Firms that service solar arrays need a portable robot that cleans panels dry. Water is scarce or has to be hauled at many sites, and people should not work on sloping glass. One technician carries the robot to the array, sets it on the glass, starts it, and moves it to the next table of panels. It has to move over the glass by itself, keep its hold on the slope, notice the edge of the array, and take the loosened dust away with it.

It is sold from a catalogue to these firms as a premium tool. A secure hold, long working days and parts that can be changed on site count for more than a low price. Emptying dust and changing the battery must need no tools.

The sites are hot, sunny and dusty. The batteries are charged away from the robot.

| Need | Target or limit |
|---|---|
| Yearly volume | 1,500 |
| Surface | dry, dusty panel glass, level to 45° |
| Air temperature | -10 to 50 °C |
| Running time on one charge | 4 h |
| Cleaning rate | 30 m² an hour |
| Dust carried before emptying | 0.6 kg, about half a litre |
| Size when carried | at most 1,150 x 270 x 200 mm |
| Mass without dust | target 6.2 kg; never over 8 kg, for one hand |
| Contact with the glass | nothing hard enough to scratch it |
| Stop | one press stops all driven motion without software, and the robot keeps its hold |
| Single electrical failure (motor, fuse, wire or battery) | must not release the robot |

## Design

**Staying on the glass**

The slope decides most things. I estimate 7.1 kg for the robot, and 7.7 kg with 0.6 kg of dust. At 45° that pulls 7.7 x 9.81 x 0.707 = 53 N down the slope. Wheels or tracks would need a friction coefficient of tan 45° = 1, which dusty glass does not give. A suction cup adds its own pressure: at 60 kPa a 90 mm cup holds 382 N, and the coefficient needed falls to 53 / (382 + 53) = 0.12.

So the robot walks on cups. A gantry as wide as the array would also hold, but nobody carries one. I choose one main cup in the middle and a smaller cup in each of two cleaning heads. While the main cup holds, the robot turns about it and sweeps. While the two small cups hold, the main cup moves on.

The step on the small cups sets their size. Across the slope the weight acts about 90 mm above the glass once the lifts have raised the robot, so with an even share each cup takes 53 x 0.09 / 2 = 2.4 N m. A 62 mm cup pulls 181 N and stands on a ring of 26 mm radius: 4.7 N m if rigid, and about 3.2 N m with the give of its rubber, an estimate still to be tested. A 50 mm cup, with 118 N and a 20 mm ring, drops to about 1.6 N m by the same ratio, and peels.

**A frame that lets three modules pass**

Two aluminium rails, 910 mm long, join a moulded bridge with the handle and two arched ends. Three modules slide on them: the middle one with the main cup, and two equal heads, which run out through the arches. The rollers lie along the rails, so turning carries them broadside. With the heads first 60 mm and then 265 mm out, two half turns sweep radii from 272 to 687 mm, far beyond the 1,020 mm frame.

With a head run out, its 2.25 kg acts about 0.51 m from the middle: 11 N m over two rails. The closed top of each rail alone (36 x 20 mm with chamfers, 1.4 mm walls) has a section modulus near 800 mm³, so it sees about 7 MPa. An extrusion also gives me the flange for the sliders, the groove for a rack, a tray for the cable and the end screw ports in one section.

When the frame slides 150 mm off the main cup, 6.4 kg hangs off-centre. I draw the leading head in as it goes and leave the trailing one out as a counterweight. That leaves 2.5 N m, plus 4.8 N m from the weight, which the lift has raised to about 90 mm: 7.3 N m against 382 x 0.031 = 11.8 N m for a rigid main cup, or about 8 N m if its rubber gives like that of the small ones.

**Driving the slides**

A belt loop for each module would need three loops and pulleys in a narrow rail, and a long screw would whirl and collect grit. Instead each module carries its own gearmotor, whose pinion climbs an acetal rack in the rail. On the 9 mm pitch radius, 0.67 N m gives a head 74 N; the slope asks for 16 N. The middle moves frame and heads, 44 N, and gets 1 / 0.009 = 111 N. A spring brake of 0.01 N m on each of the three motors holds 0.01 x 150 / 0.009 = 167 N in the middle and 0.01 x 100 / 0.009 = 111 N in a head. A bronze bush in a die-cast housing on the motor's own boss carries the pinion hub, so most of the rack's push stays off the gearbox bush. Dry acetal sliders guide the modules; ball rollers would need sealing.

**Turning and lifting**

A worm gearmotor of 2 N m drives the cup's spindle through 15 and 55 teeth: about 7 N m, and 14°/s without load. One head out and the other in asks for 4.1 N m across the slope, which leaves 3 N m for roller drag. The worm locks when power goes. Two 6805 bearings stand 26.5 mm apart between centres, so 7.3 N m loads each with about 280 N, a tenth of its static rating.

Each cup has an M6 lift of 140 N; the robot weighs 76 N on level glass. The main cup's die-cast carrier rides on two 6 mm rods. One rod sits in reamed holes and the other floats in slots, since the carrier already fixes their pitch.

**Dust**

Each head has two counter-rotating 40 x 210 mm fibre rollers. An 11.5 mN m motor through 24 : 1, at three quarters efficiency, gives 0.2 N m, and 325 rpm without load. A blade flicks dust from the pile, and a fan blows it into a bin with a mesh and a pleated filter. The fan stands on the dirty side; slots keep chips out, but fine dust passes its impeller, so the wear of blades and bearings must be tested before release.

**Power and hold**

One central pump would need hoses across the slides, and its failure would leave every cup without suction. So each cup has its own pump and check valve beside it, and only coiled cables cross. Each head carries a pack of 10.9 V and 7 Ah. Every pump has two feeds through diodes, so no single fuse, core or pack takes its power away.

A key on each side post clears a latch that cuts the drives without the controller, while the pumps run on. An optical sensor in each head's nose looks for the edge.

**Making, building, servicing**

At 1,500 a year, injection tools pay for the shells, the bins and most gears. The outer shells are ASA for the sun, mostly with 2.2 mm walls and about 1° of draft, and tall bosses are cored from below. Stamping dies do not pay, so brackets are laser-cut and folded. The spindle, plungers and lift nut are turned. Motors, pumps, fans, bearings and sensors are bought.

The rails go onto the bridge, then the middle module slides in and gets its stop blocks. The heads follow, the racks run in over the pinions while the motors are jogged, and the ends close the frame. Bins, batteries, rollers, cups and filters change from outside. For a motor in a head, an end and its rack screws come off, and head and rack slide out together. One head shares its rack with the middle module, which comes along once two stop blocks are off.

**Check against the brief**

- 45°: missed. The sums cover both states, but the main cup by only a tenth once its rubber gives. Vacuum gripping asks for twofold, and the grip on dusty glass is still to be tested. Since the moment a cup bears grows with the cube of its diameter, the main one needs about 112 mm and the small ones 72 mm, with 5% allowed for the weight that they add. Their room must be worked out: where they sit now, the small ones would reach under the batteries, which come out downward.
- -10 to 50 °C: to be tested. One main-board diode runs hot when a single pack feeds the middle, and must be measured.
- 4 h: two packs hold 153 Wh, or 38 W for 4 h. I expect about 45 W sweeping and 15 W stepping, so warm, fresh cells should last; to be tested, above all in the cold.
- 30 m²/h: missed. A 300 mm step cleans about 0.4 m². It takes 26 s of turning, 18 s of middle slides, 17 s of lifts and 4 s of head moves: about 22 m²/h at best, and about 13 where the leading head must be drawn in, which halves the step. For 30, a full step must take 48 s and a halved one 24 s, less than its turning: would the buyer accept the lower rate?
- 0.6 kg of dust: to be tested. Each bin holds about 0.22 l up to its pipe's mouth, which makes 0.44 l of the half litre; the rest must heap above it, or the pipe must be made taller.
- No tools for dust and battery: met; magnets hold each bin, snaps its cover, and two pinched latches each battery.
- Edge of the array: to be tested.
- Size: met, 1,020 x 239 x 183 mm with the heads in, over side posts and handle cord, against 1,150 x 270 x 200 mm.
- Mass: the 8 kg limit is not yet secure. I estimate 7.1 kg as drawn, and about 7.5 kg with the 5% allowed for the larger cups, so the finished parts must be weighed. The 6.2 kg target is missed by 0.9 kg, and by more with those cups: may the target rise?
- Glass: to be tested. Only rubber and pile should touch it, but the main cup's nylon disc lies just 1 mm behind its rubber cleats, which give under the tipping load. How far they give must be worked out, and the disc made thinner if it could touch.
- Stop: met for the press, since the latch cuts all drives without software; not shown for the hold. The spring brakes stop all three slides within about 5 mm, so the main cup bears the 7.3 N m of the step and up to 0.2 N m more. That is too near its estimated 8 N m, and calls for the 112 mm cup. Without brakes the heads would creep against their shorted motors to rubber buffers. In a downhill step the leading one would run out, and the trailing one, the counterweight, would come up to 0.118 m in, which costs 2.25 x 9.81 x 0.707 x 0.118 = 1.8 N m. Together they would load the main cup with 7.3 + 4.1 + 1.8 = 13.2 N m and peel it off. A head's brake holds 111 N, and the slope asks for 16 N.
- Single failure: met for the pumps' supply, with two feeds to each; not shown for the slides. A slide that loses its fuse, pack or brake wire is held by its brake, but the others must then stop too: a leading head that stays out while the frame slides on would load the main cup with 7.3 + 4.1 = 11.4 N m and peel it off. A slide whose motor dies while its brake is open can run downhill. So in a step the controller cuts all drives once any slide's encoder is 5 mm off its course or silent. With 5 mm more until the brakes close, the heaviest slide, the frame, adds 6.4 x 9.81 x 0.707 x 0.01 = 0.4 N m: 7.7 N m against the main cup's 8 N m or so, too thin a margin until the larger one is in. That estimate and the brakes' 5 mm are still to be tested. If a pump itself fails, the check valve must hold until other cups are down; to be tested.
- Cost: not costed.

The larger cups are not in the model below yet, and must be before release.

design.py (build123d, millimetres) builds the pieces and their assembly, and ends with product, the parts list, where each made piece names the folder of its shop programs. Its other words: bodies: what moves as one, the first standing still; joins: how the copies of a body hold; joints: a tree, each at 0 in the pose drawn; stops: copies that meet at the end of a range; couples: gears, screws, belts and cables; springs: their two ends; cables: drawn only; order: each copy with the way it comes from, and how far; show: about six seconds of the product at work; yearly: how many are made in a year; spec: the ratings, loads, sizes and flows of such a product; turn: leaves its place by turning; drives: what moves each axis; tools: tool points with their payload. Part 1 of 4:

FILE: design.py
"""Waterless solar panel cleaning robot that walks on three suction cups.

An open frame carries three modules that slide along its rails: a middle one with the main cup, about which
the robot turns, and two equal cleaning heads. y runs along the rails, x across them, z stands on the glass.
"""

import math
from functools import cache

from build123d import *


# Mouldings
WALL = 2.2
DRAFT = 1.0
FINE_DRAFT = 0.6  # on guides, ribs and bores
PILOT = 2.3  # hole for a 2.9 thread-forming screw
CLEAR = 3.4  # hole that passes a 2.9 or M3 screw
DRIVER_HOLE = 6.5  # passes its head
BOSS_D = 6.0
TOWER_D = 7.0  # tall bosses, cored from below
TOWER_GRIP = 9.0
TOWER_WALL = 1.8
STAY_TOP = 48  # ribs that brace them
LIP_H, LIP_IN = 1.8, 1.2  # a lip on each lower housing stands up inside its cover
INSERT_D, INSERT_L = 4, 6  # M3

# Frame
LENGTH, WIDTH, HEIGHT = 1020, 188, 180
RAIL_END = 455  # the rails run on under the end caps
RAIL_IN, RAIL_OUT, RAIL_TOP, RAIL_LOW = 51, 87, 120, 76
RAIL_FLAT = (58, 80.5)  # the flat top between the two chamfers
RAIL_IN_KNEE, RAIL_OUT_KNEE = 114, 105
RAIL_WALL = 1.4
TRACK_Z, TRACK_T, TRACK_OUT = 93, 2, 56  # the flange that the sliders grip
WEB_Z = 100  # underside of the web that backs the rack
TRAY_IN, TRAY_LIP_W, TRAY_LIP_H = 70.5, 6.2, 3  # the ledge that carries the coiled cable; its lip is tapped for the stops
PORTS = [(56.3, 104.2), (81.6, 104.2)]  # screw ports for the end caps
SKIN_X, SKIN_Z, SKIN_LOW = 89.4, 122.4, 74  # bridge and caps wrap the rails
BRIDGE_END = 152
ARCH_TOP = (15, 110, 157)
HANDLE_X, HANDLE_Y, HANDLE_LOW = 19, 61, 158
NOTCH_Y, NOTCH_L, NOTCH_H = 47, 8, 4  # in the handle's rim, to prise the grip off
WINDOW = (60, 78, 131)  # the corner of the hand opening on the sill
BRIDGE_SCREWS = [(64.5, -118), (64.5, -98), (64.5, 98), (64.5, 118)]
GRIP_SCREW_Y = 42
CAP_START, CAP_TIP = 392, 502
CAP_SEAM_Y, CAP_RIDGE, CAP_BLEND = 468, 165.5, 8
CAP_NOTCH = [(54, 428), (0, 463)]
SEAM_GAP = 0.2
CAP_LEAN = 0.33  # the end face leans out by this much a millimetre of height
BULKHEAD = 2.5
STOP_RIB_T, STOP_RIB_H = 1.1, 40  # backs the bulkhead behind each buffer

# Slides
HEAD_HOME, HEAD_TRAVEL = 56, 265
FAR_HEAD_OUT, MIDDLE_AT, MIDDLE_TRAVEL, OVERRUN = 259, 12, 150, 1
LUG_W, LUG_L, LUG_H = 3.6, 12, 4  # a lug on each shoulder of the middle meets a block under the rail at each end of its travel
BLOCK_X, BLOCK_Y = TRAY_IN + TRAY_LIP_W / 2, MIDDLE_TRAVEL + OVERRUN + LUG_L / 2
BLOCK_W, BLOCK_L, BLOCK_T, BLOCK_NOSE, BLOCK_SCREW, BLOCK_PEG, BLOCK_PEG_D = 6.2, 24, 6.6, 5, 9, 19, 3
BLOCK_CORES, BLOCK_CORE_W, BLOCK_CORE_H = ((3.9, 3), (17.5, 9)), 2, 4.2  # middle and length of the cores in its nose and tail
RACK_MODULE, RACK_X, RACK_W, RACK_H, RACK_END = 1.5, 64.5, 8.4, 6.6, 450
RACK_PITCH, RACK_GAPS, RACK_BACKLASH = math.pi * RACK_MODULE, range(-40, 90), 0.1
RACK_LINE = WEB_Z - RACK_H + RACK_MODULE
RACK_ROOT = RACK_LINE + 1.25 * RACK_MODULE
RACK_START, RACK_LEAD_IN = RACK_GAPS[0] * RACK_PITCH, 30  # sawn aslant through its first gap, so that it runs in over a pinion
RACK_SCREWS, RACK_HOLE = [(RACK_X, 434), (RACK_X, 444)], 3  # at one end only, so that the acetal can grow
DOVETAIL_H, DOVETAIL_FLARE, DOVETAIL_PLAY, DOVETAIL_RIB = 1.4, 0.9, 0.15, 1.3
HOME_Y, HOME_Z, HOME_MAGNET_D = (23, 430), 110, 6  # magnets in the rails give the middle and each head their zero
PINION_TEETH, PINION_SHIFT, PINION_W, PINION_HUB, PINION_HUB_D = 12, 0.35, 7.8, 6, 9.85
PINION_R = PINION_TEETH * RACK_MODULE / 2
SLIDER_L, HOOK_L, SLIDER_FOOT, SLIDER_SCREW_Y = 94, 10.5, 3, 39.5
SLIDER_PLAY, SIDE_PLAY, SLIDER_LEAD_IN = 0.2, 0.35, 0.8
SLIDER_KEY_Y, SLIDER_KEY_W, SLIDER_KEY_END, KEEPER_TOP = (-11, 34), 2.4, 61, 80
PINION_Z = RACK_LINE - PINION_R - PINION_SHIFT * RACK_MODULE - SLIDER_PLAY
BUS_X, BUS_Y, BUS_THREAD, BUS_FLANGE, BUS_H = 61.8, 25, 10, 12, 8  # the coiled cable's socket on the shoulder
WINDOW_W, WINDOW_TOP, WINDOW_END = 23.2, 95, 68.7  # the cover lifts past the pinion
STOP_X, STOP_Z, BUFFER_Z = 58, 88.5, 44
COIL_X, COIL_Z, COIL_D, CORD_D = 78.2, 87, 13, 3
BRACKET_T, BRACKET_IN, BRACKET_FOOT, BRACKET_LOW, SHELF_Z = 2.28, 42, 56.5, 58.5, 98  # sheet of 0.09 inch, so that an M3 x 5 stays off the motor's gears
HEAD_BRACKET = (-20, 22, 22, 68)  # where the motor's leg, the other leg and the shelf start, and where all end
MIDDLE_BRACKET, SHORT_LEG_TOP = (-20, 1, 19, 71), 72
BRACKET_TOP, MOTOR_PILOT, STANDOFF_HOLE = 105, 12.3, 4.2
HEAD_BRACKET_SCREWS = [(52.5, -15.5), (52.5, 60), (-52.5, 60)]
MIDDLE_BRACKET_SCREWS = [(52.5, -15.5), (52.5, 63), (-52.5, 63), (-52.5, 6)]
BOARD_W, BOARD_L, BOARD_T, BOARD_CORNER, STANDOFF = 80, 46, 1.6, 2, 6
BOARD_HOLES = [(x, y) for x in (-33, 33) for y in (-13, 18)]
PLUG_H, OTHER_PLUG_H = 8.5, {"battery": 16.5, "edge": 5.6, "brake": 5.6, "link": 8.8}  # JST PH, and VH, ZH and PHD, mated
PLUGS = {"lift": (-19, -19), "slide": (-19, -12.5), "valve": (-33, -5), "pump": (-36, 5.5), "work": (-19, 19.5), "battery": (1.5, 18.5),
         "fan": (14.5, 19.5), "edge": (22, 13), "bus": (17, -19), "brake": (-5, -19)}

# Gear motor of the slides, 37 mm
GEARBOX_D, CAN_D, CAN_L, ENCODER_L, SHAFT_OFF, MOTOR_RING, MOTOR_THREAD = 37, 34.5, 30.8, 11, 7, 31, 3
HEAD_GEARBOX_L, MIDDLE_GEARBOX_L = 24, 26.5
SHAFT_D, SHAFT_FLAT, SHAFT_L, FLAT_L = 6, 5.5, 21, 12
MOTOR_BOSS_D, MOTOR_BOSS_L, BRAKE_D, BRAKE_L = 12, 6, 20, 8
PINION_OUT = RACK_X - PINION_W / 2 - 0.4 - BRACKET_IN  # from the gearbox to the teeth
HOUSING_L, HOUSING_D, HOUSING_BORE = PINION_OUT - BRACKET_T - 0.3, 14.2, MOTOR_BOSS_D + 0.02  # the bush housing, on the motor's boss
HOUSING_FLANGE, HOUSING_T, HUB_BUSH_D = (36, 17), 3, 10

# Head, measured from its inner face
HEAD_W, BELLY_W, BELLY, KNEE, RIM, SHOULDER = 81, 70, 12, 38, 54, 66
HEAD_PLAN = [(67, 0), (HEAD_W, 15), (HEAD_W, 270), (72, 325), (61, 372), (51, 388)]
BELLY_PLAN = [(60, 0.6), (BELLY_W, 15), (BELLY_W, 270), (64, 324), (57, 369), (49, 385)]
HOOD_W, HOOD_TOP, HOOD_R, HOOD_KNEE = 49.8, 133, 70, 112
SEAM_TIP, SEAM_SIDE = 172, 186  # the chevron between hood and bin
STRIP_Y, STRIP_L, STRIP_W = 111, 48, 3.6
DECK_Z, BIN_W, BIN_TOP, BIN_FALL = 81, 48, 132, 5.5
BIN_CORNER, BIN_TIP, BIN_NOSE_W = 356, 379, 45
NOSE_PAD_W, NOSE_PAD_T, NOSE_PAD_TOP, NOSE_BLEND = 66, 1.2, 101, 1.5
GRIP_W, GRIP_Y, POCKET_END, POCKET_LOW, TRAY_Z = 26, 200, 219, 100.5, 109.5
HEAD_SLIDER_Y, HEAD_MOTOR_Y = 84, 87
COVER_SCREWS = [(-61, 285), (61, 285)]
HANDLE_SCREWS = [(-15, 192), (15, 192)]
MAGNETS, PILLAR_D = [(39.5, 209), (-38.5, 300)], 11.2
CATCH_Y, CATCH_L, CATCH_Z, CATCH_H, CATCH_BARB, BIN_PLAY = (235, 335), 8, 84.4, 2, 0.4, 0.15
BIN_FLOOR, BIN_SEAL_Z, BIN_STOP_Z, BIN_STOP_Y = DECK_Z + 1.4, 87.5, 91, (222, 255, 285, 322, 350)
BIN_SEAL_T, BIN_SEAL_GAP, GASKET_T = 1.5, 1.05, 2
BAY_W, BAY_END, TAB_W = 24, 190, 16  # room for a finger over the cover's tab
BIN_CONES, CONE_D, CONE_H, CONE_ANGLE = [(0, 208), (-14, 300)], 9, 7, 25  # they lead the bin to its seat
FAN_Y, FAN_H, FAN_INLET, FAN_EARS = 252, 25, 36, [(-29, -29), (-22, 35)]
GRILLE_BAR, GRILLE_PITCH = 1.6, 4
DUCT_X, DUCT_Y, DUCT_W, DUCT_L = 21, 303, 22, 18
NOZZLE_W, NOZZLE_H, DUCT_START, FOAM_T, FOAM_GAP = 25, 24.6, 286, 3, 2
PIPE_TOP, FLAP_T, BAFFLE_Y = 101.5, 0.6, 245
FILTER_Y, FILTER_W, FILTER_L, FILTER_TOP, EXHAUST_H = 336, 48, 36, 104.7, 6
FRAME_GAP, FRAME_WALL, FRAME_TOP, FRAME_BAR = 1.35, 2, 88, 1.2  # the fine filter's frame
CLIP_W, CLIP_T, CLIP_Z, CLIP_H, CLIP_BARB = 8, 1.2, 97, 3.6, 0.5  # its two clips
SENSOR_AT, SENSOR_EAR, SENSOR_Z, LENS_D = (-53, 322), 13, 20, 8  # the edge sensor looks down from the nose

# Brushes
ROLLER_D, ROLLER_X, ROLLER_START, ROLLER_L, CORE_D, CORE_WALL = 40, 21, 156, 210, 20, 1
ROLLER_Z = ROLLER_D / 2  # they touch the glass; the main cup sinks 1.5 to 2 under vacuum, which presses their pile on
RECESS_W, ROOF_LOW, ROOF_HIGH = 43.5, 43, 50
BEATER_BITE, SKIRT_T, SKIRT_LOW, SKIRT_TOP = 0.6, 1.5, 3, 20
END_SKIRT_W, END_SKIRT_H, SKIRT_GROOVE = 84, 9, 3.5
JOURNAL_D, JOURNAL_Y = 5, 376
BUSH_BORE, BUSH_D, BUSH_L, BUSH_BOSS_D = 8, 12, 6, 15.6
DOG_SPAN, DOG_W, DOG_L, DOG_PLAY = 7.7, 2.4, 8, 0.2  # a cross of four dogs drives each roller
HOLDER_SCREWS, HOLDER_T, HOLDER_SEAT = [(-50.5, 362), (50.5, 362)], 4, 2.5
CASE_Y, CASE_W, CASE_LOW, CASE_TOP, CASE_WALL = 139, 41, 9.5, 96.8, 2
CASE_DEEP, LID_DEEP, LID_SEAT, CASE_SEAT, CASE_FLANGE, CASE_SPIGOT = 11, 5, 3.1, 53, 45.5, 1.2
CASE_POCKET = (132.5, 163)
CASE_SCREWS = [(0, 20), (-32, 88), (33.5, 61)]
CASE_EARS = [(-25, 170), (25, 170)]
MODULE = 0.8
ROLLER_TEETH, IDLER_TEETH, STEP_TEETH, STEP_SHIFT, WHEEL_TEETH, WHEEL_W = 18, 40, 12, 0.3, 32, 4.6
WORM_PD, WORM_L, WORM_X, WORM_STARTS = 6.4, 10, -20.5, 2
HELIX = math.degrees(math.asin(WORM_STARTS * MODULE / WORM_PD))
WHEEL_PD = MODULE * WHEEL_TEETH / math.cos(math.radians(HELIX))
IDLER_X = MODULE * IDLER_TEETH / 2
IDLER_Z = ROLLER_Z + math.sqrt((MODULE * (IDLER_TEETH + ROLLER_TEETH) / 2) ** 2 - (ROLLER_X - IDLER_X) ** 2)
WHEEL_Z = IDLER_Z + math.sqrt((MODULE * ((IDLER_TEETH + STEP_TEETH) / 2 + STEP_SHIFT)) ** 2 - (WORM_X + IDLER_X) ** 2)
WORM_Z = WHEEL_Z + (WHEEL_PD + WORM_PD) / 2
GEAR_BACK, GEAR_W = -8, 5.1
BRUSH_MOTOR_X, BRUSH_MOTOR_D, BRUSH_MOTOR_L, BRUSH_SHAFT, VENT_AT, SLOT_AT = -5.8, 27.7, 37.8, 2.5, 28, 6

# Cups and their lifts
AUX_CUP_D, AUX_CUP_Y, AUX_PARK, AUX_LIFT = 62, 31.5, 9, 18  # the lip parks under the belly and reaches 9 past the rollers
AUX_LAND, AUX_CLEAT_W, AUX_CLEAT_H, AUX_LIP_T, AUX_PAD_D = 1.5, 4, 1, 1.5, 22
DOME_D, DOME_TOP = 57, 24.6
PLUNGER_D, PLUNGER_L, PLUNGER_FOOT, PLUNGER_FOOT_T, GUIDE_D, GUIDE_L = 15.9, 60.5, 54, 5.5, 16, 34
AUX_WEB, AUX_SCREW_R, NIPPLE_Z, AUX_MOTOR_Z = 7, 5, 47.6, 80
MAIN_CUP_D, MAIN_WEB, MAIN_RETRACT, MAIN_PUSH = 90, 6, 8, 10
CUP_T, CUP_SQUEEZE, CUP_DISC, COLLAR_D, CLEAT_W, CLEAT_H = 3, 0.4, 3.5, 5.6, 5, 4.5
AUX_DISC_D, MAIN_DISC_D, MAIN_WEB_D = 42, 50, 64
AUX_FILTER_D, MAIN_FILTER_D, CUP_FILTER_T = 18, 10, 1.5
LIFT_D, LIFT_L, LIFT_EAR, LIFT_FLANGE, LEAD_D, LEAD_L, LEAD_PITCH = 20, 48, 17, 1.5, 6, 25, 1
PUMP_D, PUMP_L, PUMP_Z, PUMP_EARS = 24, 44, 42, [(15.6, 9), (15.6, 35)]
VALVE_L, VALVE_W, VALVE_H, VALVE_EAR = 24, 14, 14, 16.5
HEAD_PUMP, HEAD_VALVE = (-66.3, 71.5), (-47, 14, 16.7)

# Battery
CELL_D, CELL_L = 18.4, 65  # 18650
PACK_Y, PACK_W, PACK_L, PACK_H, PACK_WALL = 93.5, 73, 61, 42, 1.6
LATCH_X, LATCH_T, LATCH_W, LATCH_Z, BARB = 39, 2.9, 16, 24, 1.2
WELL_W, WELL_TOP, FINGER_W, FINGER_OUT, TAPE_T = 42, 56.4, 18, 56, 0.3
PLUG_AT = (-22, 18)

# Middle module, measured from the main cup
MIDDLE_L, FLOOR, BOX_TOP, BOX_FLAT = 50, 25, 120, 40
FOOT_X, FOOT_L, FOOT_TOP, FOOT_BLEND, POST_BLEND = 119.5, 33, 37, 2, 1.8
POST_IN, POST_OUT, POST_L, POST_TOP = 95, 115.5, 29, 100
POST_SCREWS = [(105, -29.7), (105, 29.7)]
TONGUE_RIBS, TONGUE_RIB_H = ((30, 8), (27, 15), (22, 25.5)), 6
PAD_X, PAD_Y, PAD_T = (-48.5, -20), (-17, 48), 0.8  # the raised panel on the box
KEYPAD_X, KEYPAD_W, KEYPAD_L, KEYPAD_T = (POST_IN + POST_OUT) / 2, 15, 52.4, 0.5  # covers the top of each post
LEAD_WAY_Y, LEAD_WAY_W, LEAD_WAY_H = 20, 8, 5.6  # passes a keypad's plug
MIDDLE_MOTOR_Y = -25
MIDDLE_PUMP, MIDDLE_VALVE, MAIN_LIFT = (-66.3, -12), (10, -39.5, 29), (-36.5, -36)
MAIN_LIFT_Z, NUT_D, NUT_L, NUT_FLANGE, NUT_FLANGE_T = 59, 9, 10.5, 12, 1.5
ROD_X, ROD_D, ROD_L, ROD_LOW, ROD_FLOAT = 35, 6, 78, 23.5, 0.5  # two rods guide the main lift
ROD_CLIP_D, ROD_CLIP_T, ROD_GROOVE_D = 11, 0.7, 5  # DIN 6799
ROD_PLATE_SCREWS, ROD_PLATE_PEGS = [(x, y) for x in (-ROD_X, ROD_X) for y in (-15, 15)], [(25, -20), (-25, 20)]
ROD_PLATE_Z, ROD_PLATE_PEG_D = FLOOR + WALL, 4
ROD_BUSH_D, ROD_BUSH_L, SLEEVE_D, SLEEVE_LOW, SLEEVE_TOP = 8, 8, 12.4, 40, 89
MAIN_BOARD_X, MAIN_BOARD_Z, MAIN_BOARD_W, MAIN_BOARD_L = 60, 33, 36, 60
MAIN_BOARD_HOLES = [(x, y) for x in (-13.7, 13.7) for y in (-25.7, 25.7)]
MAIN_PLUGS = {"far bus": (0, 27), "near bus": (0, -26), "link": (-8, -19), "right key": (13.5, -18), "left key": (-7.2, -3.4)}
BEARING_BORE, BEARING_D, BEARING_W = 25, 37, 7  # 6805
HUB_D, HUB_LOW, HUB_TOP, WIPER_D, WIPER_T = 43, 17, 50.5, 50, 3
SPINDLE_TOP, SPINDLE_NECK, SPINDLE_COLLAR, SPINDLE_BORE, SPINDLE_SCREW_R = 54.5, 28.4, 34, 8.1, 9
TURN_TEETH, TURN_PINION_TEETH, TURN_SHIFT, TURN_GEAR_W, TURN_WAY = 55, 15, 0.3, 7, 44  # module 1
TURN_JOURNAL_D, TURN_BUSH_D, TURN_BUSH_L = 9, 12, 6
TURN_AT = tuple((TURN_TEETH + TURN_PINION_TEETH) / 2 * f(math.radians(TURN_WAY)) for f in (math.cos, math.sin))
PLATE_T, MOTOR_PLATE_Z, POST_PILOT, STEM_D = 2.5, 61.5, 1, 8
PLATE_POSTS = [(24, -24), (11, 37.5), (-27, 21)]
TURN_MOTOR_HOLES = [(x, y) for x in (-25, 8) for y in (-9, 9)]

UP = (Align.CENTER, Align.CENTER, Align.MIN)
DOWN = (Align.CENTER, Align.CENTER, Align.MAX)
CUT = Mode.SUBTRACT
SIDES = (1, -1)


# Shapes that many pieces share

def tan(degrees):
    return math.tan(math.radians(degrees))


def outline(points):
    """The face inside corners (x, y) or (x, y, radius), listed anticlockwise."""
    corners = []
    for before, here, after in zip(points[-1:] + points[:-1], points, points[1:] + points[:1]):
        at, radius = Vector(*here[:2]), here[2] if len(here) > 2 else 0
        a, b = ((Vector(*p[:2]) - at).normalized() for p in (before, after))
        half = math.radians(a.get_angle(b)) / 2
        run, rise = radius / math.tan(half), radius / math.sin(half) - radius
        corners.append((at + a * run, at + (a + b).normalized() * rise, at + b * run) if radius else (at,))
    edges = []
    for corner, following in zip(corners, corners[1:] + corners[:1]):
        edges += [Edge.make_three_point_arc(*corner)] if len(corner) == 3 else []
        edges += [Edge.make_line(corner[-1], following[0])] if (corner[-1] - following[0]).length > 1e-6 else []
    return Face(Wire(edges))


def both_sides(half):
    """An outline that is symmetric about x = 0, from its right half."""
    return half + [(-p[0], *p[1:]) for p in half[::-1] if p[0]]


def oblong(x, y, wide, long, radius=0):
    return [(x + i * wide / 2, y + j * long / 2, radius) for i, j in ((1, -1), (1, 1), (-1, 1), (-1, -1))]


def inset(points, by):
    """The same outline, moved inward."""
    moved = []
    for before, here, after in zip(points[-1:] + points[:-1], points, points[1:] + points[:1]):
        a, b = ((Vector(*q[:2]) - Vector(*p[:2])).normalized() for p, q in ((before, here), (here, after)))
        at = Vector(*here[:2]) + Vector(-a.Y - b.Y, a.X + b.X) * (by / (1 + a.dot(b)))
        radius = here[2] if len(here) > 2 else 0
        moved.append((at.X, at.Y, radius and max(radius - math.copysign(1, a.cross(b).Z) * by, 1)))
    return moved


def prism(points, start, end, draft=DRAFT):
    """The outline at height start, drawn to height end; it narrows on the way by the draft."""
    solid = Solid.extrude(outline(points).moved(Pos(0, 0, start)), (0, 0, end - start))
    sides = [face for face in solid.faces() if abs(face.normal_at().Z) < 0.5]
    return solid.draft(sides, Plane((0, 0, start), z_dir=(0, 0, end - start)), draft) if draft else solid


def along_y(section, start, end):
    """A section of corners (x, z), drawn along y."""
    return Solid.extrude(Plane.XZ.offset(-start) * outline(section), (0, end - start, 0))


def along_x(section, start, end):
    """A section of corners (y, z), drawn along x."""
    return Solid.extrude(Plane.YZ.offset(start) * outline(section), (end - start, 0, 0))


def peg(at, d, start, end, draft=FINE_DRAFT):
    """A round boss or hole, d across at height start; it narrows toward end by the draft."""
    plane, long = Plane((*at, start), z_dir=(0, 0, end - start)), abs(end - start)
    return Solid.make_cone(d / 2, d / 2 - long * tan(draft), long, plane) if draft else Solid.make_cylinder(d / 2, long, plane)


def turned(profile):
    """A profile of corners (r, z), revolved about z."""
    return Solid.revolve(Plane.XZ * outline(profile), 360, Axis.Z)


def level(z):
    return (0, 0, z), (1, 0, z), (0, 1, z)


def flank(a, b):
    """A facet that runs along y through two points (x, z)."""
    return (a[0], 0, a[1]), (b[0], 0, b[1]), (a[0], 1, a[1])


def ramp(a, b):
    """A facet that runs along x through two points (y, z)."""
    return (0, *a), (0, *b), (1, *a)


def upright(a, b, z, lean=DRAFT):
    """A facet through two points (x, y) at height z, which leans to the left of their line as it rises."""
    left = Vector(a[1] - b[1], b[0] - a[0]).normalized() * tan(lean)
    return (*a, z), (*b, z), (a[0] + left.X, a[1] + left.Y, z + 1)


def faceted(inside, facets, cuts=(), wall=0.0, radius=0.0, ends=(1,), sides=SIDES):
    """The body round a point that facets of three points bound, mirrored in x (sides) and y (ends), with blended edges.
    cuts are the facets at which it is open; with a wall it is the room inside, which runs past them."""
    solid, rims, seen = Solid.make_box(2000, 2000, 2000, Plane((-1000, -1000, -1000))), [], set()
    for points in (*cuts, *facets):
        a, b, c = map(Vector, points)
        out = (b - a).cross(c - a).normalized()
        out = -out if out.dot(Vector(inside) - a) > 0 else out
        a += out * (bool(wall) if points in cuts else -wall)
        for i, j in ((i, j) for i in sides for j in ends):
            plane = Plane((i * a.X, j * a.Y, a.Z), z_dir=(i * out.X, j * out.Y, out.Z))
            if (key := tuple(round(v, 5) for v in (*plane.z_dir, plane.z_dir.dot(plane.origin)))) not in seen:
                seen.add(key)
                solid = solid.split(plane, Keep.BOTTOM)
                rims += [plane] * (points in cuts)
    creases = [e for e in solid.edges() if not any(all(abs(p.z_dir.dot(Vector(v) - p.origin)) < 1e-5 for v in e.vertices()) for p in rims)]
    return solid.fillet(radius - wall, creases) if radius else solid


def tower(at, floor, top):
    return peg(at, TOWER_D, top, floor, -DRAFT)


def tower_core(at, floor, top):
    return peg(at, TOWER_D + 2 * TOWER_GRIP * tan(DRAFT) - 2 * TOWER_WALL, top - TOWER_GRIP, floor - 1, -DRAFT)


def tower_collar(at, ceiling):
    return peg(at, TOWER_D + 3.4, ceiling + 1, ceiling - 2, DRAFT) - peg(at, TOWER_D + 0.2, ceiling, ceiling - 2, -DRAFT * 3)


def stay(a, b, low, top):
    """A rib from one point (x, y) to another."""
    along = Vector(b) - Vector(a)
    return Pos(*a) * Rot(0, 0, math.degrees(math.atan2(along.Y, along.X))) * prism(oblong(along.length / 2, 0, along.length, 2), low, top, FINE_DRAFT)


def pilot(at, mouth, end):
    return peg(at, PILOT + 0.05, mouth, end)


def rim_lip(plan):
    return prism(inset(plan, LIP_IN), RIM, RIM + LIP_H, 3) - prism(inset(plan, WALL), RIM, RIM + LIP_H, -3)


def rim_rebate(plan):
    return prism(inset(plan, LIP_IN - 0.15), RIM, RIM + LIP_H + 0.2, 3)


def gear(module, teeth, start, end, play=0.12, shift=0.0, helix=0.0):
    """An involute wheel of 20 degrees with a tooth on +x; play is what each tooth is thinned by, and a helix is right-handed."""
    slant = math.cos(math.radians(helix))
    pitch = module * teeth / 2 / slant
    base, outer, inner = pitch * math.cos(math.atan(tan(20) / slant)), pitch + (1 + shift) * module, pitch - (1.25 - shift) * module
    thick, twist = module * (math.pi / 2 + 2 * shift * tan(20)) / slant - play, (end - start) * tan(helix) / pitch
    roll = lambda r: math.tan(math.acos(min(base / r, 1))) - math.acos(min(base / r, 1))
    half = lambda r: thick / (2 * pitch) + roll(pitch) - roll(r)
    point = lambda r, turn: Vector(r * math.cos(turn - twist / 2), r * math.sin(turn - twist / 2), start)
    foot, edges = max(base, inner), []
    for k in range(teeth):
        middle, following = (2 * math.pi * n / teeth for n in (k, k + 1))
        flanks = [[point(r, middle + s * half(r)) for r in (foot, (foot + outer) / 2, outer)] for s in (-1, 1)]
        edges += [Edge.make_three_point_arc(*f) for f in flanks] + [Edge.make_line(flanks[0][2], flanks[1][2])]
        gap = [point(r, a) for r, a in ((foot, middle + half(foot)), (inner, middle + half(foot)), (inner, following - half(foot)), (foot, following - half(foot)))]
        edges += [Edge.make_line(p, q) for p, q in zip(gap, gap[1:]) if (p - q).length > 1e-6]
    face, rise = Face(Wire(edges)), (0, 0, end - start)
    return Solid.extrude_linear_with_rotation(face, (0, 0, start), rise, math.degrees(twist)) if helix else Solid.extrude(face, rise)


def flatted(d, over_flat, start, end):
    """A round shaft or bore with one flat, which faces +y."""
    return peg((0, 0), d, start, end, 0) - prism(oblong(0, over_flat, 2 * d, d), start, end, 0)


def hexagon(across_flats):
    return polar(across_flats / math.sqrt(3), 6)


def polar(radius, count, first=0):
    return [(radius * math.cos(a), radius * math.sin(a)) for a in (math.radians(first + 360 * k / count) for k in range(count))]


def shifted(points, x, y):
    return [(p[0] + x, p[1] + y, *p[2:]) for p in points]


# Frame

def rail_section():
    """The section of the right-hand rail with its hollow, as a face drawn in (x, z)."""
    t, web_top = RAIL_WALL, WEB_Z + RAIL_WALL
    crown = [(RAIL_OUT, RAIL_OUT_KNEE, 5), (RAIL_FLAT[1], RAIL_TOP, 5), (RAIL_FLAT[0], RAIL_TOP, 3), (RAIL_IN, RAIL_IN_KNEE, 3)]
    track = [(RAIL_IN, TRACK_Z), (TRACK_OUT, TRACK_Z), (TRACK_OUT, TRACK_Z + TRACK_T), (RAIL_IN + t, TRACK_Z + TRACK_T), (RAIL_IN + t, WEB_Z)]
    tray = [(RAIL_OUT - t, WEB_Z, 1), (RAIL_OUT - t, RAIL_LOW + t, 1), (TRAY_IN + TRAY_LIP_W, RAIL_LOW + t),
            (TRAY_IN + TRAY_LIP_W, RAIL_LOW + TRAY_LIP_H, 1), (TRAY_IN, RAIL_LOW + TRAY_LIP_H), (TRAY_IN, RAIL_LOW, 0.6), (RAIL_OUT, RAIL_LOW, 2)]
    with BuildSketch() as section:
        add(outline(crown + track + tray))
        add(outline(inset([(RAIL_IN, WEB_Z), (RAIL_OUT, WEB_Z)] + crown, t)), mode=CUT)
        neck, low = RACK_W / 2 + DOVETAIL_PLAY, WEB_Z - DOVETAIL_H
        rib = [(neck, low), (neck + DOVETAIL_RIB, low), (neck + DOVETAIL_RIB + DOVETAIL_FLARE, WEB_Z), (neck + DOVETAIL_FLARE, WEB_Z)]
        add([outline([(RACK_X + side * x, z) for x, z in rib[::side]]) for side in SIDES])  # the rack's dovetail hangs between them
        for (x, z), side in zip(PORTS, SIDES):  # each port fills its corner of the hollow and opens toward the middle
            add(outline(oblong(x - side * 0.7, (web_top + z + 2.6) / 2 - 0.2, 6.8, z + 3 - web_top)))
            with Locations((x, z)):
                Circle(PILOT / 2, mode=CUT)
            with Locations(Location((x, z), 90 - 45 * side)):
                Rectangle(4.5, 1.1, align=(Align.MIN, Align.CENTER), mode=CUT)
    return section.face()


BLOCK_SCREWS, BLOCK_PEGS = ([(BLOCK_X, end * (BLOCK_Y + along)) for end in SIDES] for along in (BLOCK_SCREW, BLOCK_PEG))


def make_rail():
    with BuildPart() as rail:
        extrude(Plane.XZ * rail_section(), amount=RAIL_END, both=True)
        for at in BRIDGE_SCREWS:  # the screw passes the web and bears inside the top
            add([peg(at, DRIVER_HOLE, WEB_Z - 1, WEB_Z + 2, 0), peg(at, CLEAR, RAIL_TOP - 2, RAIL_TOP + 1, 0)], mode=CUT)
        for at in RACK_SCREWS:  # the screw passes the top and bears on the web
            add([peg(at, RACK_HOLE, WEB_Z - 1, WEB_Z + 2, 0), peg(at, DRIVER_HOLE, RAIL_TOP - 2, RAIL_TOP + 1, 0)], mode=CUT)
        add([Plane.YZ * peg((y, HOME_Z), HOME_MAGNET_D + 0.1, RAIL_IN, RAIL_IN + RAIL_WALL, 0) for y in HOME_Y], mode=CUT)
        for places, d in ((BLOCK_SCREWS, 3), (BLOCK_PEGS, BLOCK_PEG_D + 0.2)):  # M3 and a peg's hole for each stop block
            add([peg(at, d, RAIL_LOW, RAIL_LOW + TRAY_LIP_H, 0) for at in places], mode=CUT)
    return rail.part


def make_stop_block():
    """Hangs under the rail's ledge, where the heads pass it; its face stands on y = 0, and its peg takes the blow."""
    foot, low = RAIL_LOW - BLOCK_T, SHOULDER + 1
    with BuildPart() as stop:
        add(prism(oblong(0, BLOCK_L / 2, BLOCK_W, BLOCK_L), RAIL_LOW, foot, FINE_DRAFT))
        add(prism(oblong(0, BLOCK_NOSE / 2, BLOCK_W, BLOCK_NOSE), RAIL_LOW, low, FINE_DRAFT))
        fillet(stop.edges().filter_by(Axis.X).filter_by_position(Axis.Z, foot, foot).sort_by(Axis.Y)[0], 1)
        add(peg((0, BLOCK_PEG), BLOCK_PEG_D, RAIL_LOW, RAIL_LOW + TRAY_LIP_H - 0.4))
        chamfer(stop.edges().sort_by(Axis.Z)[-1], 0.4)
        add(peg((0, BLOCK_SCREW), CLEAR, foot, RAIL_LOW, -FINE_DRAFT), mode=CUT)
        for (y, long), mouth, inward in zip(BLOCK_CORES, (RAIL_LOW, foot), (-1, 1)):
            add(prism(oblong(0, y, BLOCK_CORE_W, long, 0.8), mouth, mouth + inward * BLOCK_CORE_H), mode=CUT)
    return stop.part


def rack_section():
    """Corners (x, z) of its blank."""
    half = [(RACK_W / 2, WEB_Z - RACK_H), (RACK_W / 2, WEB_Z - DOVETAIL_H), (RACK_W / 2 + DOVETAIL_FLARE, WEB_Z)]
    return shifted(both_sides(half), RACK_X, 0)


def make_rack():
    tip = WEB_Z - RACK_H
    half = lambda z: RACK_PITCH / 4 + RACK_BACKLASH / 2 + (RACK_LINE - z) * tan(20)
    gap = both_sides([(half(tip), tip), (half(RACK_ROOT), RACK_ROOT)])
    top, low = ((RACK_START + (RACK_ROOT - z) * tan(RACK_LEAD_IN), z) for z in (WEB_Z, tip))
    with BuildPart() as rack:
        add(along_y(rack_section(), top[0], RACK_END))
        add(along_x([(top[0], tip), low, top], RACK_X - RACK_W, RACK_X + RACK_W), mode=CUT)
        add([along_x(shifted(gap, k * RACK_PITCH, 0), RACK_X - RACK_W, RACK_X + RACK_W) for k in RACK_GAPS], mode=CUT)
        add([peg(at, PILOT, tip, WEB_Z, 0) for at in RACK_SCREWS], mode=CUT)
    return rack.part


def tunnel(crown):
    """What bridge and caps leave free underneath: both rails, and the way of the modules up to the crown."""
    rail = [(RAIL_OUT + 0.7, SKIN_LOW - 2), (RAIL_OUT + 0.1, RAIL_OUT_KNEE), (RAIL_FLAT[1] + 0.1, RAIL_TOP, 4.5),
            (RAIL_FLAT[0] - 0.2, RAIL_TOP), (52.6, 115.6), (49.6, 116)]
    return along_y(both_sides(rail + crown), -LENGTH, LENGTH)


SKIN_SIDE = flank((SKIN_X + 0.6, SKIN_LOW), (SKIN_X, RAIL_OUT_KNEE + 0.5))
SKIN_CHAMFER = flank((SKIN_X, RAIL_OUT_KNEE + 0.5), (82.1, SKIN_Z))


def bridge_window(wall=0.0):
    x, y = WINDOW[:2]
    return inset([(x, -y, 6), (x, y, 6), (HANDLE_X, HANDLE_Y, 8), (HANDLE_X, -HANDLE_Y, 8)], -wall)


def blend(body, first, second, radius):
    """Rounds the edges that lie on two facets, in each quarter of the body."""
    planes = [Plane(a, z_dir=(Vector(b) - a).cross(Vector(c) - a)) for a, b, c in (first, second)]
    on_both = lambda p: all(abs(plane.z_dir.dot(Vector(abs(p.X), abs(p.Y), p.Z) - plane.origin)) < 1e-4 for plane in planes)
    return body.fillet(radius, [edge for edge in body.edges() if on_both(edge @ 0.3) and on_both(edge @ 0.7)])


@cache
def bridge_body(wall=0.0):
    roof = flank((81.6, SKIN_Z + 1.2), (HANDLE_X - 3, HEIGHT))
    hip = ramp((BRIDGE_END, SKIN_Z), ARCH_TOP[1:])
    end = ramp((BRIDGE_END + 0.8, SKIN_LOW), (BRIDGE_END, SKIN_Z))
    leg = ((HANDLE_X, HANDLE_Y, HEIGHT - 2), WINDOW, (80, 104, 124.4))
    sill = [(HANDLE_X + 3, WINDOW[2] + 9.5), (78.7, 126.2, 12), (98, 90), (110, 90), (110, 200), (HANDLE_X + 2, 200)]
    cheek = ((RAIL_FLAT[0], BRIDGE_END, SKIN_Z), ARCH_TOP, (RAIL_IN, BRIDGE_END - 1, RAIL_IN_KNEE))
    brow = ramp(ARCH_TOP[1:], (ARCH_TOP[1] + 7, 141))
    with BuildPart() as body:
        add(faceted((0, 0, 100), [SKIN_SIDE, SKIN_CHAMFER, roof, hip, level(HEIGHT)], [level(SKIN_LOW), end], wall, 12, SIDES))
        if wall:
            add(faceted((0, 0, 100), [end], [], wall, ends=SIDES), mode=Mode.INTERSECT)
        scoop = along_y(inset(sill, -wall), -BRIDGE_END, BRIDGE_END) & faceted((70, 0, 170), [leg], [], -wall, ends=SIDES, sides=(1,))
        window = prism(bridge_window(wall), HEIGHT + 1, 110)
        arch = faceted((0, 150, 160), [cheek, brow, flank((RAIL_FLAT[0], SKIN_Z), (RAIL_FLAT[0] + 1, 180))],
                       [level(200), level(105), ramp((170, 0), (170, 1))], -wall, 10)
        add([cut.rotate(Axis.Z, turn) for cut in (scoop, window, arch) for turn in (0, 180)], mode=CUT)
    return body.part


def bridge_underside():
    hand = prism(oblong(0, 0, 2 * WINDOW[0] - 8, 2 * WINDOW[1] + 12), 110, HEIGHT)
    hand &= along_y(both_sides([(52, 110), (52, 120), (HANDLE_X + 4, HANDLE_LOW)]), -BRIDGE_END, BRIDGE_END)
    return tunnel([(19, 141)]) + hand


def make_bridge():
    with BuildPart() as bridge:
        add(bridge_body())
        add(bridge_body(WALL), mode=CUT)
        bosses = [(side * x, y) for x, y in BRIDGE_SCREWS for side in SIDES]
        add([peg(at, BOSS_D, RAIL_TOP, 150, -FINE_DRAFT) & bridge_body(WALL / 2) for at in bosses])
        add([peg((0, end * GRIP_SCREW_Y), BOSS_D, HANDLE_LOW + 6, HEIGHT - 1, -FINE_DRAFT) for end in SIDES])
        ribs = [along_x([(y - 0.6, RAIL_TOP), (y + 0.6, RAIL_TOP), (y + 0.95, 150), (y - 0.95, 150)], x, math.copysign(RAIL_OUT, x)) for x, y in bosses]
        add([rib & bridge_body(WALL / 2) for rib in ribs])  # ribs that bear on the rails
        add(bridge_underside(), mode=CUT)
        add([prism(oblong(side * HANDLE_X, side * NOTCH_Y, 3 * WALL, NOTCH_L), HANDLE_LOW - 1, HANDLE_LOW + NOTCH_H) for side in SIDES], mode=CUT)
        add([pilot(at, RAIL_TOP, RAIL_TOP + 14) for at in bosses], mode=CUT)
        add([pilot((0, end * GRIP_SCREW_Y), HANDLE_LOW, HEIGHT - 2) for end in SIDES], mode=CUT)
    return bridge.part


def handle_grip_body(wall=0.0):
    with BuildPart() as body:
        add(prism(inset(oblong(0, 0, 2 * HANDLE_X + 0.8, 2 * HANDLE_Y - 4, 7), wall), HANDLE_LOW, HANDLE_LOW - 7 + wall, 25))
        for end in SIDES:  # screw wells
            add(peg((0, end * GRIP_SCREW_Y), 7 + 2 * wall, HANDLE_LOW - 8, HANDLE_LOW + 6 - WALL + wall, DRAFT), mode=CUT)
    return body.part


def make_handle_grip():
    with BuildPart() as grip:  # closes the handle from below
        add(handle_grip_body())
        add(handle_grip_body(WALL), mode=CUT)
        for end in SIDES:
            add(peg((0, end * GRIP_SCREW_Y), 7 + 2 * WALL, HANDLE_LOW - 6, HANDLE_LOW + 6, DRAFT))
            add(peg((0, end * GRIP_SCREW_Y), 7, HANDLE_LOW - 8, HANDLE_LOW + 6 - WALL, DRAFT), mode=CUT)
            add(peg((0, end * GRIP_SCREW_Y), CLEAR, HANDLE_LOW, HANDLE_LOW + 6, 0), mode=CUT)
    return grip.part


def seam_y(x):
    return CAP_TIP + (CAP_SEAM_Y - CAP_TIP) * x / (WIDTH / 2)


CAP_SEAM = [(x, seam_y(x), z) for x, z in ((WIDTH / 2, SKIN_LOW), (WIDTH / 2 - 0.6, RAIL_OUT_KNEE + 0.5), (85.4, SKIN_Z + 1.6), (0, CAP_RIDGE))]
CAP_CROWN = [(30, 130), (12, 136)]
CAP_MOUTH = ramp((CAP_START - 0.8, SKIN_LOW), (CAP_START, SKIN_Z))


def cap_seam(gap=0.0):
    return upright(*shifted([CAP_SEAM[0][:2], CAP_SEAM[-1][:2]], 0, gap), SKIN_LOW, FINE_DRAFT)


@cache
def cap_body(wall=0.0):
    low, knee, eave, tip = CAP_SEAM
    side = (low, knee, (SKIN_X, CAP_START, knee[2]))
    chamfer = (knee, eave, (SKIN_X, CAP_START, knee[2]))
    roof = (eave, tip, (0, 475, CAP_RIDGE - 2.5))
    bevel = ((*CAP_NOTCH[0], SKIN_Z), (0, 461, 156), (75, 437, SKIN_Z - 0.6))
    notch = both_sides([(CAP_NOTCH[0][0] + 3, CAP_START - 10), (CAP_NOTCH[0][0] + 3, CAP_NOTCH[0][1], 24), (*CAP_NOTCH[1], 18)])
    with BuildPart() as body:
        add(faceted((0, 440, 100), [side, chamfer, level(SKIN_Z)], [level(SKIN_LOW), CAP_MOUTH, cap_seam()], wall, CAP_BLEND))
        add(faceted((0, 480, 100), [side, chamfer, roof, bevel], [level(SKIN_LOW + 20), CAP_MOUTH, cap_seam()], wall, CAP_BLEND))
        add(prism(inset(notch, -wall), CAP_RIDGE - 10, 108, 7), mode=CUT)
        add(prism(inset(notch, -wall), CAP_RIDGE - 10, CAP_RIDGE + 2, -7), mode=CUT)
    return body.part if wall else blend(body.solid(), bevel, level(SKIN_Z), 20)

def cap_underside():
    arch = along_y(both_sides([(RAIL_IN + 0.4, SKIN_LOW - 2), (RAIL_IN - 0.1, 115), (49.6, 116)] + CAP_CROWN), RAIL_END - 2, LENGTH / 2)
    return (tunnel(CAP_CROWN) & prism(oblong(0, 0, 2 * WIDTH, 2 * RAIL_END - 2), 0, HEIGHT, 0)) + arch


def bulkhead_y(z):
    """Its face toward the rails, which has draft and stands back behind the pads that they meet."""
    return RAIL_END + 0.3 - (z - PORTS[0][1]) * tan(FINE_DRAFT)


def bulkhead():
    back = lambda z: 2 * RAIL_END + BULKHEAD + 0.22 - bulkhead_y(z)
    wall = along_x([(bulkhead_y(RAIL_LOW), RAIL_LOW), (back(RAIL_LOW), RAIL_LOW), (back(HEIGHT), HEIGHT), (bulkhead_y(HEIGHT), HEIGHT)], -WIDTH, WIDTH)
    return wall + [Plane.XZ * peg((side * x, z), 7, -RAIL_END, -RAIL_END - 1, 0) for x, z in PORTS for side in SIDES]


def make_cap():
    with BuildPart() as cap:
        add(cap_body())
        add(cap_body(WALL), mode=CUT)
        add(bulkhead() & cap_body(WALL / 2))  # takes the ends of the rails
        add(cap_underside(), mode=CUT)
        add([Solid.make_cylinder(CLEAR / 2, BULKHEAD, Plane((side * x, RAIL_END, z), z_dir=(0, 1, 0))) for x, z in PORTS for side in SIDES], mode=CUT)
    return cap.part


@cache
def cap_end_body(wall=0.0):
    face = ramp((LENGTH / 2, CAP_RIDGE), (LENGTH / 2 - CAP_LEAN * 100, CAP_RIDGE - 100))
    rim = [(a, b, (a[0] - 0.02, a[1] + 1, a[2] - 0.02)) for a, b in zip(CAP_SEAM, CAP_SEAM[1:])]
    floor = ramp((CAP_SEAM_Y, SKIN_LOW), (CAP_SEAM_Y + 10, SKIN_LOW + 4))
    arch = both_sides([(RAIL_IN, 0), (RAIL_IN, 115.5)] + CAP_CROWN)
    with BuildPart() as body:
        add(faceted((0, 460, 120), rim, [ramp((RAIL_END, 0), (RAIL_END, 1)), ramp((LENGTH, 0), (LENGTH, 1)), level(0)], wall, CAP_BLEND))
        add(faceted((0, 460, 120), [face, floor], [], wall), mode=Mode.INTERSECT)
        add(faceted((0, 460, 120), [cap_seam(SEAM_GAP)], [], wall and 1), mode=CUT)
        add(Plane.XZ * prism(inset(arch, -wall), -RAIL_END, -LENGTH / 2 - 1, -DRAFT), mode=CUT)
    return body.part


def cap_end_wells(d, start):
    return [Plane.XZ * peg((side * x, z), d, -start, -LENGTH / 2, -FINE_DRAFT) for x, z in PORTS for side in SIDES]


def stop_rib(side, seat):
    """A fin through an inner screw well. It lies on the bulkhead behind the buffer and as far above the screw, which so takes a head's blow."""
    x, z = PORTS[0]
    fin = Plane.XZ * prism(oblong(side * x, z, STOP_RIB_T, STOP_RIB_H), 1 - seat, -LENGTH / 2, -FINE_DRAFT)
    return fin & faceted((0, LENGTH / 2, z), [ramp((seat, z), (seat + tan(FINE_DRAFT), z + 1))])


def make_cap_end():
    seat = RAIL_END + BULKHEAD
    with BuildPart() as end:
        add(cap_end_body())
        add(cap_end_body(WALL), mode=CUT)
        behind_face = faceted((0, 460, 120), [ramp((LENGTH / 2, CAP_RIDGE), (LENGTH / 2 - CAP_LEAN * 100, CAP_RIDGE - 100))], [], WALL / 2)
        add([well & behind_face for well in cap_end_wells(9.2, seat)])
        add([stop_rib(side, seat) & behind_face for side in SIDES])
        add(cap_end_wells(6, seat + WALL), mode=CUT)  # screw wells
        add([Plane.XZ * peg((side * x, z), CLEAR, -seat, -seat - WALL, 0) for x, z in PORTS for side in SIDES], mode=CUT)
    return end.part


# Slide drive and cup lift, the same in all three modules

def slider_groove():
    """The room for the rail's flange between hook and jaw; it flares at both ends."""
    end, flare = SLIDER_L / 2, SLIDER_LEAD_IN
    stations = [(-end - 1, flare), (-end, flare), (2.5 * flare - end, 0), (end - 2.5 * flare, 0), (end, flare), (end + 1, flare)]
    side = [(y, TRACK_Z - SLIDER_PLAY - more) for y, more in stations] + [(y, TRACK_Z + TRACK_T + SLIDER_PLAY + more) for y, more in stations[::-1]]
    plan = [(TRACK_OUT + SIDE_PLAY + more, y) for y, more in stations] + [(0, end + 1), (0, -end - 1)]
    return along_x(side, 0, RACK_X) & prism(plan, SHOULDER, WEB_Z, 0)


def slider_keys(middle):
    """On a cover's shoulders. Each slider is pushed against the ends of two, which sets the gauge."""
    plan = lambda y: oblong((HOOD_W - 1 + SLIDER_KEY_END) / 2, y, SLIDER_KEY_END - HOOD_W + 1, SLIDER_KEY_W)
    return [Pos(0, middle) * Rot(0, 0, turn) * prism(plan(y), SHOULDER, SHOULDER + 2) for turn in (0, 180) for y in SLIDER_KEY_Y]


HOUSING_FACE = BRACKET_IN + BRACKET_T + HOUSING_T


def shaft_window(y):
    """Through a cover's wall and shoulder, with a shallow relief inside the wall for the flange of the bush housing."""
    window = oblong((BRACKET_IN + WINDOW_END) / 2, y, WINDOW_END - BRACKET_IN, WINDOW_W, 0.5)
    relief = oblong(HOUSING_FACE - 1, y, 3.8, HOUSING_FLANGE[0] + 2)
    return prism(window, SHOULDER - 5, WINDOW_TOP, FINE_DRAFT) + prism(relief, SHOULDER - 5, WINDOW_TOP, FINE_DRAFT)


def make_shaft_seal():
    """Sits on the bush housing and stands on the bracket's foot; the cover comes down round it, and the slider holds it in and shuts the rest of the window.
    Its z is the module's x."""
    face, toe, ceiling = HOOD_W + 0.2, TRACK_OUT + SIDE_PLAY + 0.5, SHOULDER - WALL
    half = lambda z: WINDOW_W / 2 + 0.1 - (z - SHOULDER + 5) * tan(FINE_DRAFT)
    plan = lambda top: both_sides([(half(ceiling), ceiling), (half(top), top)])
    with BuildPart() as seal:
        add(prism(plan(WINDOW_TOP + 0.3), HOUSING_FACE, face, 0))
        add(prism(plan(SHOULDER + 2), HOUSING_FACE, toe, 0))
        add(prism(both_sides([(6, BRACKET_LOW + BRACKET_T), (6, ceiling + 1)]), HOUSING_FACE, BRACKET_FOOT, 0))
        add(peg((0, PINION_Z), HOUSING_D, HOUSING_FACE, face, 0), mode=CUT)
    return seal.part


def housing_screws():
    """(x, y) of the motor's two lower screws, about the housing's axis."""
    return [(y, z - PINION_Z) for y, z in slide_motor_holes() if z < PINION_Z]


def make_bush_housing(stock=0.0):
    """One reamed bore takes the motor's boss and the bush of the pinion's hub, so that the two are in line wherever the bracket stands.
    It leads the rack's pull past the gearbox's own bush, which would not bear it."""
    with BuildPart() as housing:
        add(prism(oblong(0, 0, *HOUSING_FLANGE, 5), 0, HOUSING_T, 2))
        add(peg((0, 0), HOUSING_D, HOUSING_L, HOUSING_T, -DRAFT))
        add(peg((0, 0), HOUSING_BORE - 2 * stock, 0, HOUSING_L, 1.5 * bool(stock)), mode=CUT)
        add(peg((0, 0), HOUSING_BORE + 0.8, 0, 1.2, 45), mode=CUT)  # lead-in
        for at in housing_screws():  # ISO 10642 M3
            add([peg(at, CLEAR, 0, HOUSING_T, -2), peg(at, 6.72, HOUSING_T, HOUSING_T - 1.86, 45)], mode=CUT)
    return housing.part


def keeper(edge):
    """A wall along the slider's foot, which stiffens it and keeps the pinion on its shaft."""
    face = BRACKET_IN + PINION_OUT + PINION_W + 0.4
    return prism(oblong((face + edge) / 2, 0, edge - face, SLIDER_L - 4), SHOULDER, KEEPER_TOP, FINE_DRAFT)


def make_slider():
    post, back, top, foot = TRACK_OUT + SIDE_PLAY, RACK_X - RACK_W / 2 - 0.6, WEB_Z - DOVETAIL_H - 0.4, SHOULDER + SLIDER_FOOT
    jaw, reach, end, edge = TRACK_Z - SLIDER_PLAY, RAIL_IN + RAIL_WALL + 0.6, SLIDER_L / 2, TRAY_IN - 0.6
    grip = 0.85 * CORD_D / 2
    with BuildPart() as slider:
        add(prism(oblong((post + edge + 0.3) / 2, 0, edge - post - 0.3, SLIDER_L), SHOULDER, foot))
        for y in (HOOK_L / 2 - end, end - HOOK_L / 2):
            hook = [(post + 0.3, SHOULDER), (back + 0.4, SHOULDER), (back, top, 0.8), (reach, top - 0.2, 0.8), (reach, jaw - 3), (post, jaw - 3)]
            add(along_y(hook, -end, end) & prism(oblong(post, y, 20, HOOK_L), SHOULDER, top, FINE_DRAFT))
        add(slider_groove(), mode=CUT)
        gusset = [(back - 1, SHOULDER), (edge - 0.2, SHOULDER), (edge - 0.5, foot + 5), (back + 1, COIL_Z + 5), (back - 1, COIL_Z + 5)]
        arm = [(back - 1, SHOULDER), (edge, SHOULDER), (TRAY_IN - 0.4, COIL_Z - 6), (COIL_X + 5, COIL_Z - 6), (COIL_X + 4.8, COIL_Z + 5, 1.5), (back - 1, COIL_Z + 5)]
        for section, y in ((gusset, 1.6 - end), (arm, end - 1.6)):  # both back the hooks against the turning torque; the arm carries the coiled cable
            add(along_y(section, -end, end) & prism(oblong(COIL_X, y, 60, 2.8), SHOULDER, top, FINE_DRAFT))
        add(along_y([(COIL_X + grip, COIL_Z - 1.5, 1.2), (COIL_X + grip + 0.1, top), (COIL_X - grip - 0.1, top), (COIL_X - grip, COIL_Z - 1.5, 1.2)], 0, end), mode=CUT)
        add(keeper(edge))
        add([peg((RACK_X, side * SLIDER_SCREW_Y), CLEAR, SHOULDER, foot, 0) for side in SIDES], mode=CUT)
        add([prism(oblong(SLIDER_KEY_END - 5, y, 10, SLIDER_KEY_W + 0.1), SHOULDER, foot, -DRAFT) for y in SLIDER_KEY_Y], mode=CUT)
        add(prism(oblong(BUS_X - 5, BUS_Y, BUS_FLANGE + 10.3, BUS_FLANGE + 0.6, 5), SHOULDER, foot, -DRAFT), mode=CUT)
    return slider.part


def make_slide_pinion():
    hub, shaft_end = PINION_HUB, SHAFT_L - PINION_OUT
    with BuildPart() as pinion:
        add(gear(RACK_MODULE, PINION_TEETH, 0, PINION_W, RACK_BACKLASH, PINION_SHIFT))
        add([peg((0, 0), PINION_HUB_D, 0, 0.4 - hub, 0), peg((0, 0), PINION_HUB_D, 0.4 - hub, -hub, 45)])  # the hub runs in the bush
        add(flatted(SHAFT_D - 0.06, SHAFT_FLAT - 0.06, -hub, shaft_end), mode=CUT)
        add(peg((0, 0), SHAFT_D + 0.2, shaft_end, PINION_W, -DRAFT), mode=CUT)
        add(peg((0, 0), SHAFT_D + 0.8, -hub, 0.4 - hub, 45), mode=CUT)  # lead-in
    return pinion.part


def slide_motor_holes():
    """(y, z) of four of the six threads in the gearbox's front."""
    return [(y, PINION_Z + SHAFT_OFF + z) for y, z in polar(MOTOR_RING / 2, 6, 30) if abs(y) > 1]


def board_y(bracket):
    return bracket[-1] - BOARD_L / 2


RODS = [(side * ROD_X, 0) for side in SIDES]
ROD_SEAT = ROD_D + 0.02
ROD_SLOT = (ROD_SEAT + 2 * ROD_FLOAT, ROD_SEAT, 1)


def rod_seats(y, start, end):
    """A reamed hole for the first rod, and for the second a slot that lets it float toward the first: the carrier alone sets their pitch."""
    fixed, floating = shifted(RODS, 0, y)
    return [peg(fixed, ROD_SEAT, start, end, 0), prism(oblong(*floating, *ROD_SLOT), start, end, 0)]


def bracket(stations, screws, seats=()):
    t, (first, other, shelf, last) = BRACKET_T, stations
    leg, low, top = BRACKET_IN + t, BRACKET_LOW, SHELF_Z + t
    foot = [(BRACKET_IN, low, 2 * t), (BRACKET_FOOT, low), (BRACKET_FOOT, low + t), (leg, low + t, t)]
    with BuildPart() as hat:
        add(along_y(both_sides([(BRACKET_IN, SHELF_Z, t)] + foot + [(leg, top, 2 * t)]), shelf, last))
        add(along_y(foot + [(leg, SHELF_Z - 2 * t), (BRACKET_IN, SHELF_Z - 2 * t)], first, shelf))
        add(along_x([(first, SHELF_Z - 2 * t), (shelf - t, SHELF_Z - 2 * t), (shelf - t, BRACKET_TOP, 4), (first, BRACKET_TOP, 4)], BRACKET_IN, leg))
        if other < shelf:
            add(along_y(foot + [(leg, SHORT_LEG_TOP), (BRACKET_IN, SHORT_LEG_TOP)], other, shelf).mirror(Plane.YZ))
        add([Plane.YZ * peg(at, CLEAR, BRACKET_IN, leg, 0) for at in slide_motor_holes()], mode=CUT)
        add(Plane.YZ * peg((0, PINION_Z), MOTOR_PILOT, BRACKET_IN, leg, 0), mode=CUT)  # pilots the motor's boss
        add([peg(at, CLEAR, low, low + t, 0) for at in screws], mode=CUT)
        add([peg(at, STANDOFF_HOLE, SHELF_Z, top, 0) for at in shifted(BOARD_HOLES, 0, board_y(stations))], mode=CUT)  # M3 clinch standoffs
        add(prism(shelf_window(stations), SHELF_Z, top, 0), mode=CUT)
        for seat in seats:
            add(seat, mode=CUT)
    return hat.part


def shelf_window(stations):
    return oblong(0, board_y(stations), 2 * BOARD_HOLES[-1][0] - 16, BOARD_L - 20, 5)


def make_drive_bracket():
    return bracket(HEAD_BRACKET, HEAD_BRACKET_SCREWS)


def make_middle_bracket():
    """Its shelf also holds the upper ends of the main lift's rods."""
    return bracket(MIDDLE_BRACKET, MIDDLE_BRACKET_SCREWS, rod_seats(-MIDDLE_MOTOR_Y, SHELF_Z, SHELF_Z + BRACKET_T))


def bare_board(wide, long, holes):
    with BuildPart() as board:
        add(prism(oblong(0, 0, wide, long, BOARD_CORNER), 0, BOARD_T, 0))
        add([peg(at, 3.2, 0, BOARD_T, 0) for at in holes], mode=CUT)
    return board.part


def make_drive_board():
    return bare_board(BOARD_W, BOARD_L, BOARD_HOLES)


def make_main_board():
    return bare_board(MAIN_BOARD_W, MAIN_BOARD_L, MAIN_BOARD_HOLES)


def cup(d, web_r, web_z, screws, air_d):
    """A flat web with a skirt that thins toward the lip, which stands on z = 0. Under vacuum it lands on a ring of cleats, so that only rubber meets the glass."""
    top, ring_r, land = web_z + CUP_T, web_r - 1, web_z - CLEAT_H
    cleats = turned([(ring_r - CLEAT_W, web_z + 1), (ring_r - CLEAT_W + 0.2, land), (ring_r - 0.2, land), (ring_r, web_z + 1)])
    channels = [Rot(0, 0, turn) * prism(oblong(0, 0, d, 1.6), web_z, 0, -DRAFT) for turn in (0, 60, 120)]
    with BuildPart() as rubber:
        add(turned([(0, web_z), (web_r + 0.5, web_z), (d / 2 - 1.5, 0), (d / 2, 0), (d / 2 - 0.1, 0.8), (web_r + 1, top, 2), (0, top)]))
        add(cleats - channels)
        add([peg(at, COLLAR_D, web_z, top, 0) for at in screws] + [peg((0, 0), air_d, web_z, top, 0)], mode=CUT)
    return rubber.part


def cup_disc(d, screws, filter_d, seat=0.0):
    """Lies inside a cup and draws its web against the spindle or plunger, until its collars seat there; the air hole lies between the screws.
    A filter is pressed into its face, with a notch beside it for a pick. seat is how far the screws lie under that face."""
    top = CUP_DISC + CUP_T - CUP_SQUEEZE
    with BuildPart() as disc:
        add([peg((0, 0), d, CUP_DISC, 0, 5)] + [peg(at, COLLAR_D, CUP_DISC, top) for at in screws])
        add([peg((0, 0), filter_d, 0, CUP_FILTER_T, 0), peg((0, 0), filter_d - 2.4, CUP_FILTER_T, CUP_FILTER_T + 0.5, 30)], mode=CUT)
        add(Rot(0, 0, 30) * prism(oblong(filter_d / 2, 0, 2, 2), 0, CUP_FILTER_T - 0.5), mode=CUT)
        add(peg((0, 0), 2.4, CUP_DISC, 0, -FINE_DRAFT), mode=CUT)
        add([peg(at, CLEAR, seat, top, 0) for at in screws] + [peg(at, 6.72, seat, seat + 1.86, 45) for at in screws], mode=CUT)  # ISO 10642 M3
    return disc.part


AUX_SCREWS, SPINDLE_SCREWS = polar(AUX_SCREW_R, 2, 90), polar(SPINDLE_SCREW_R, 3, 90)
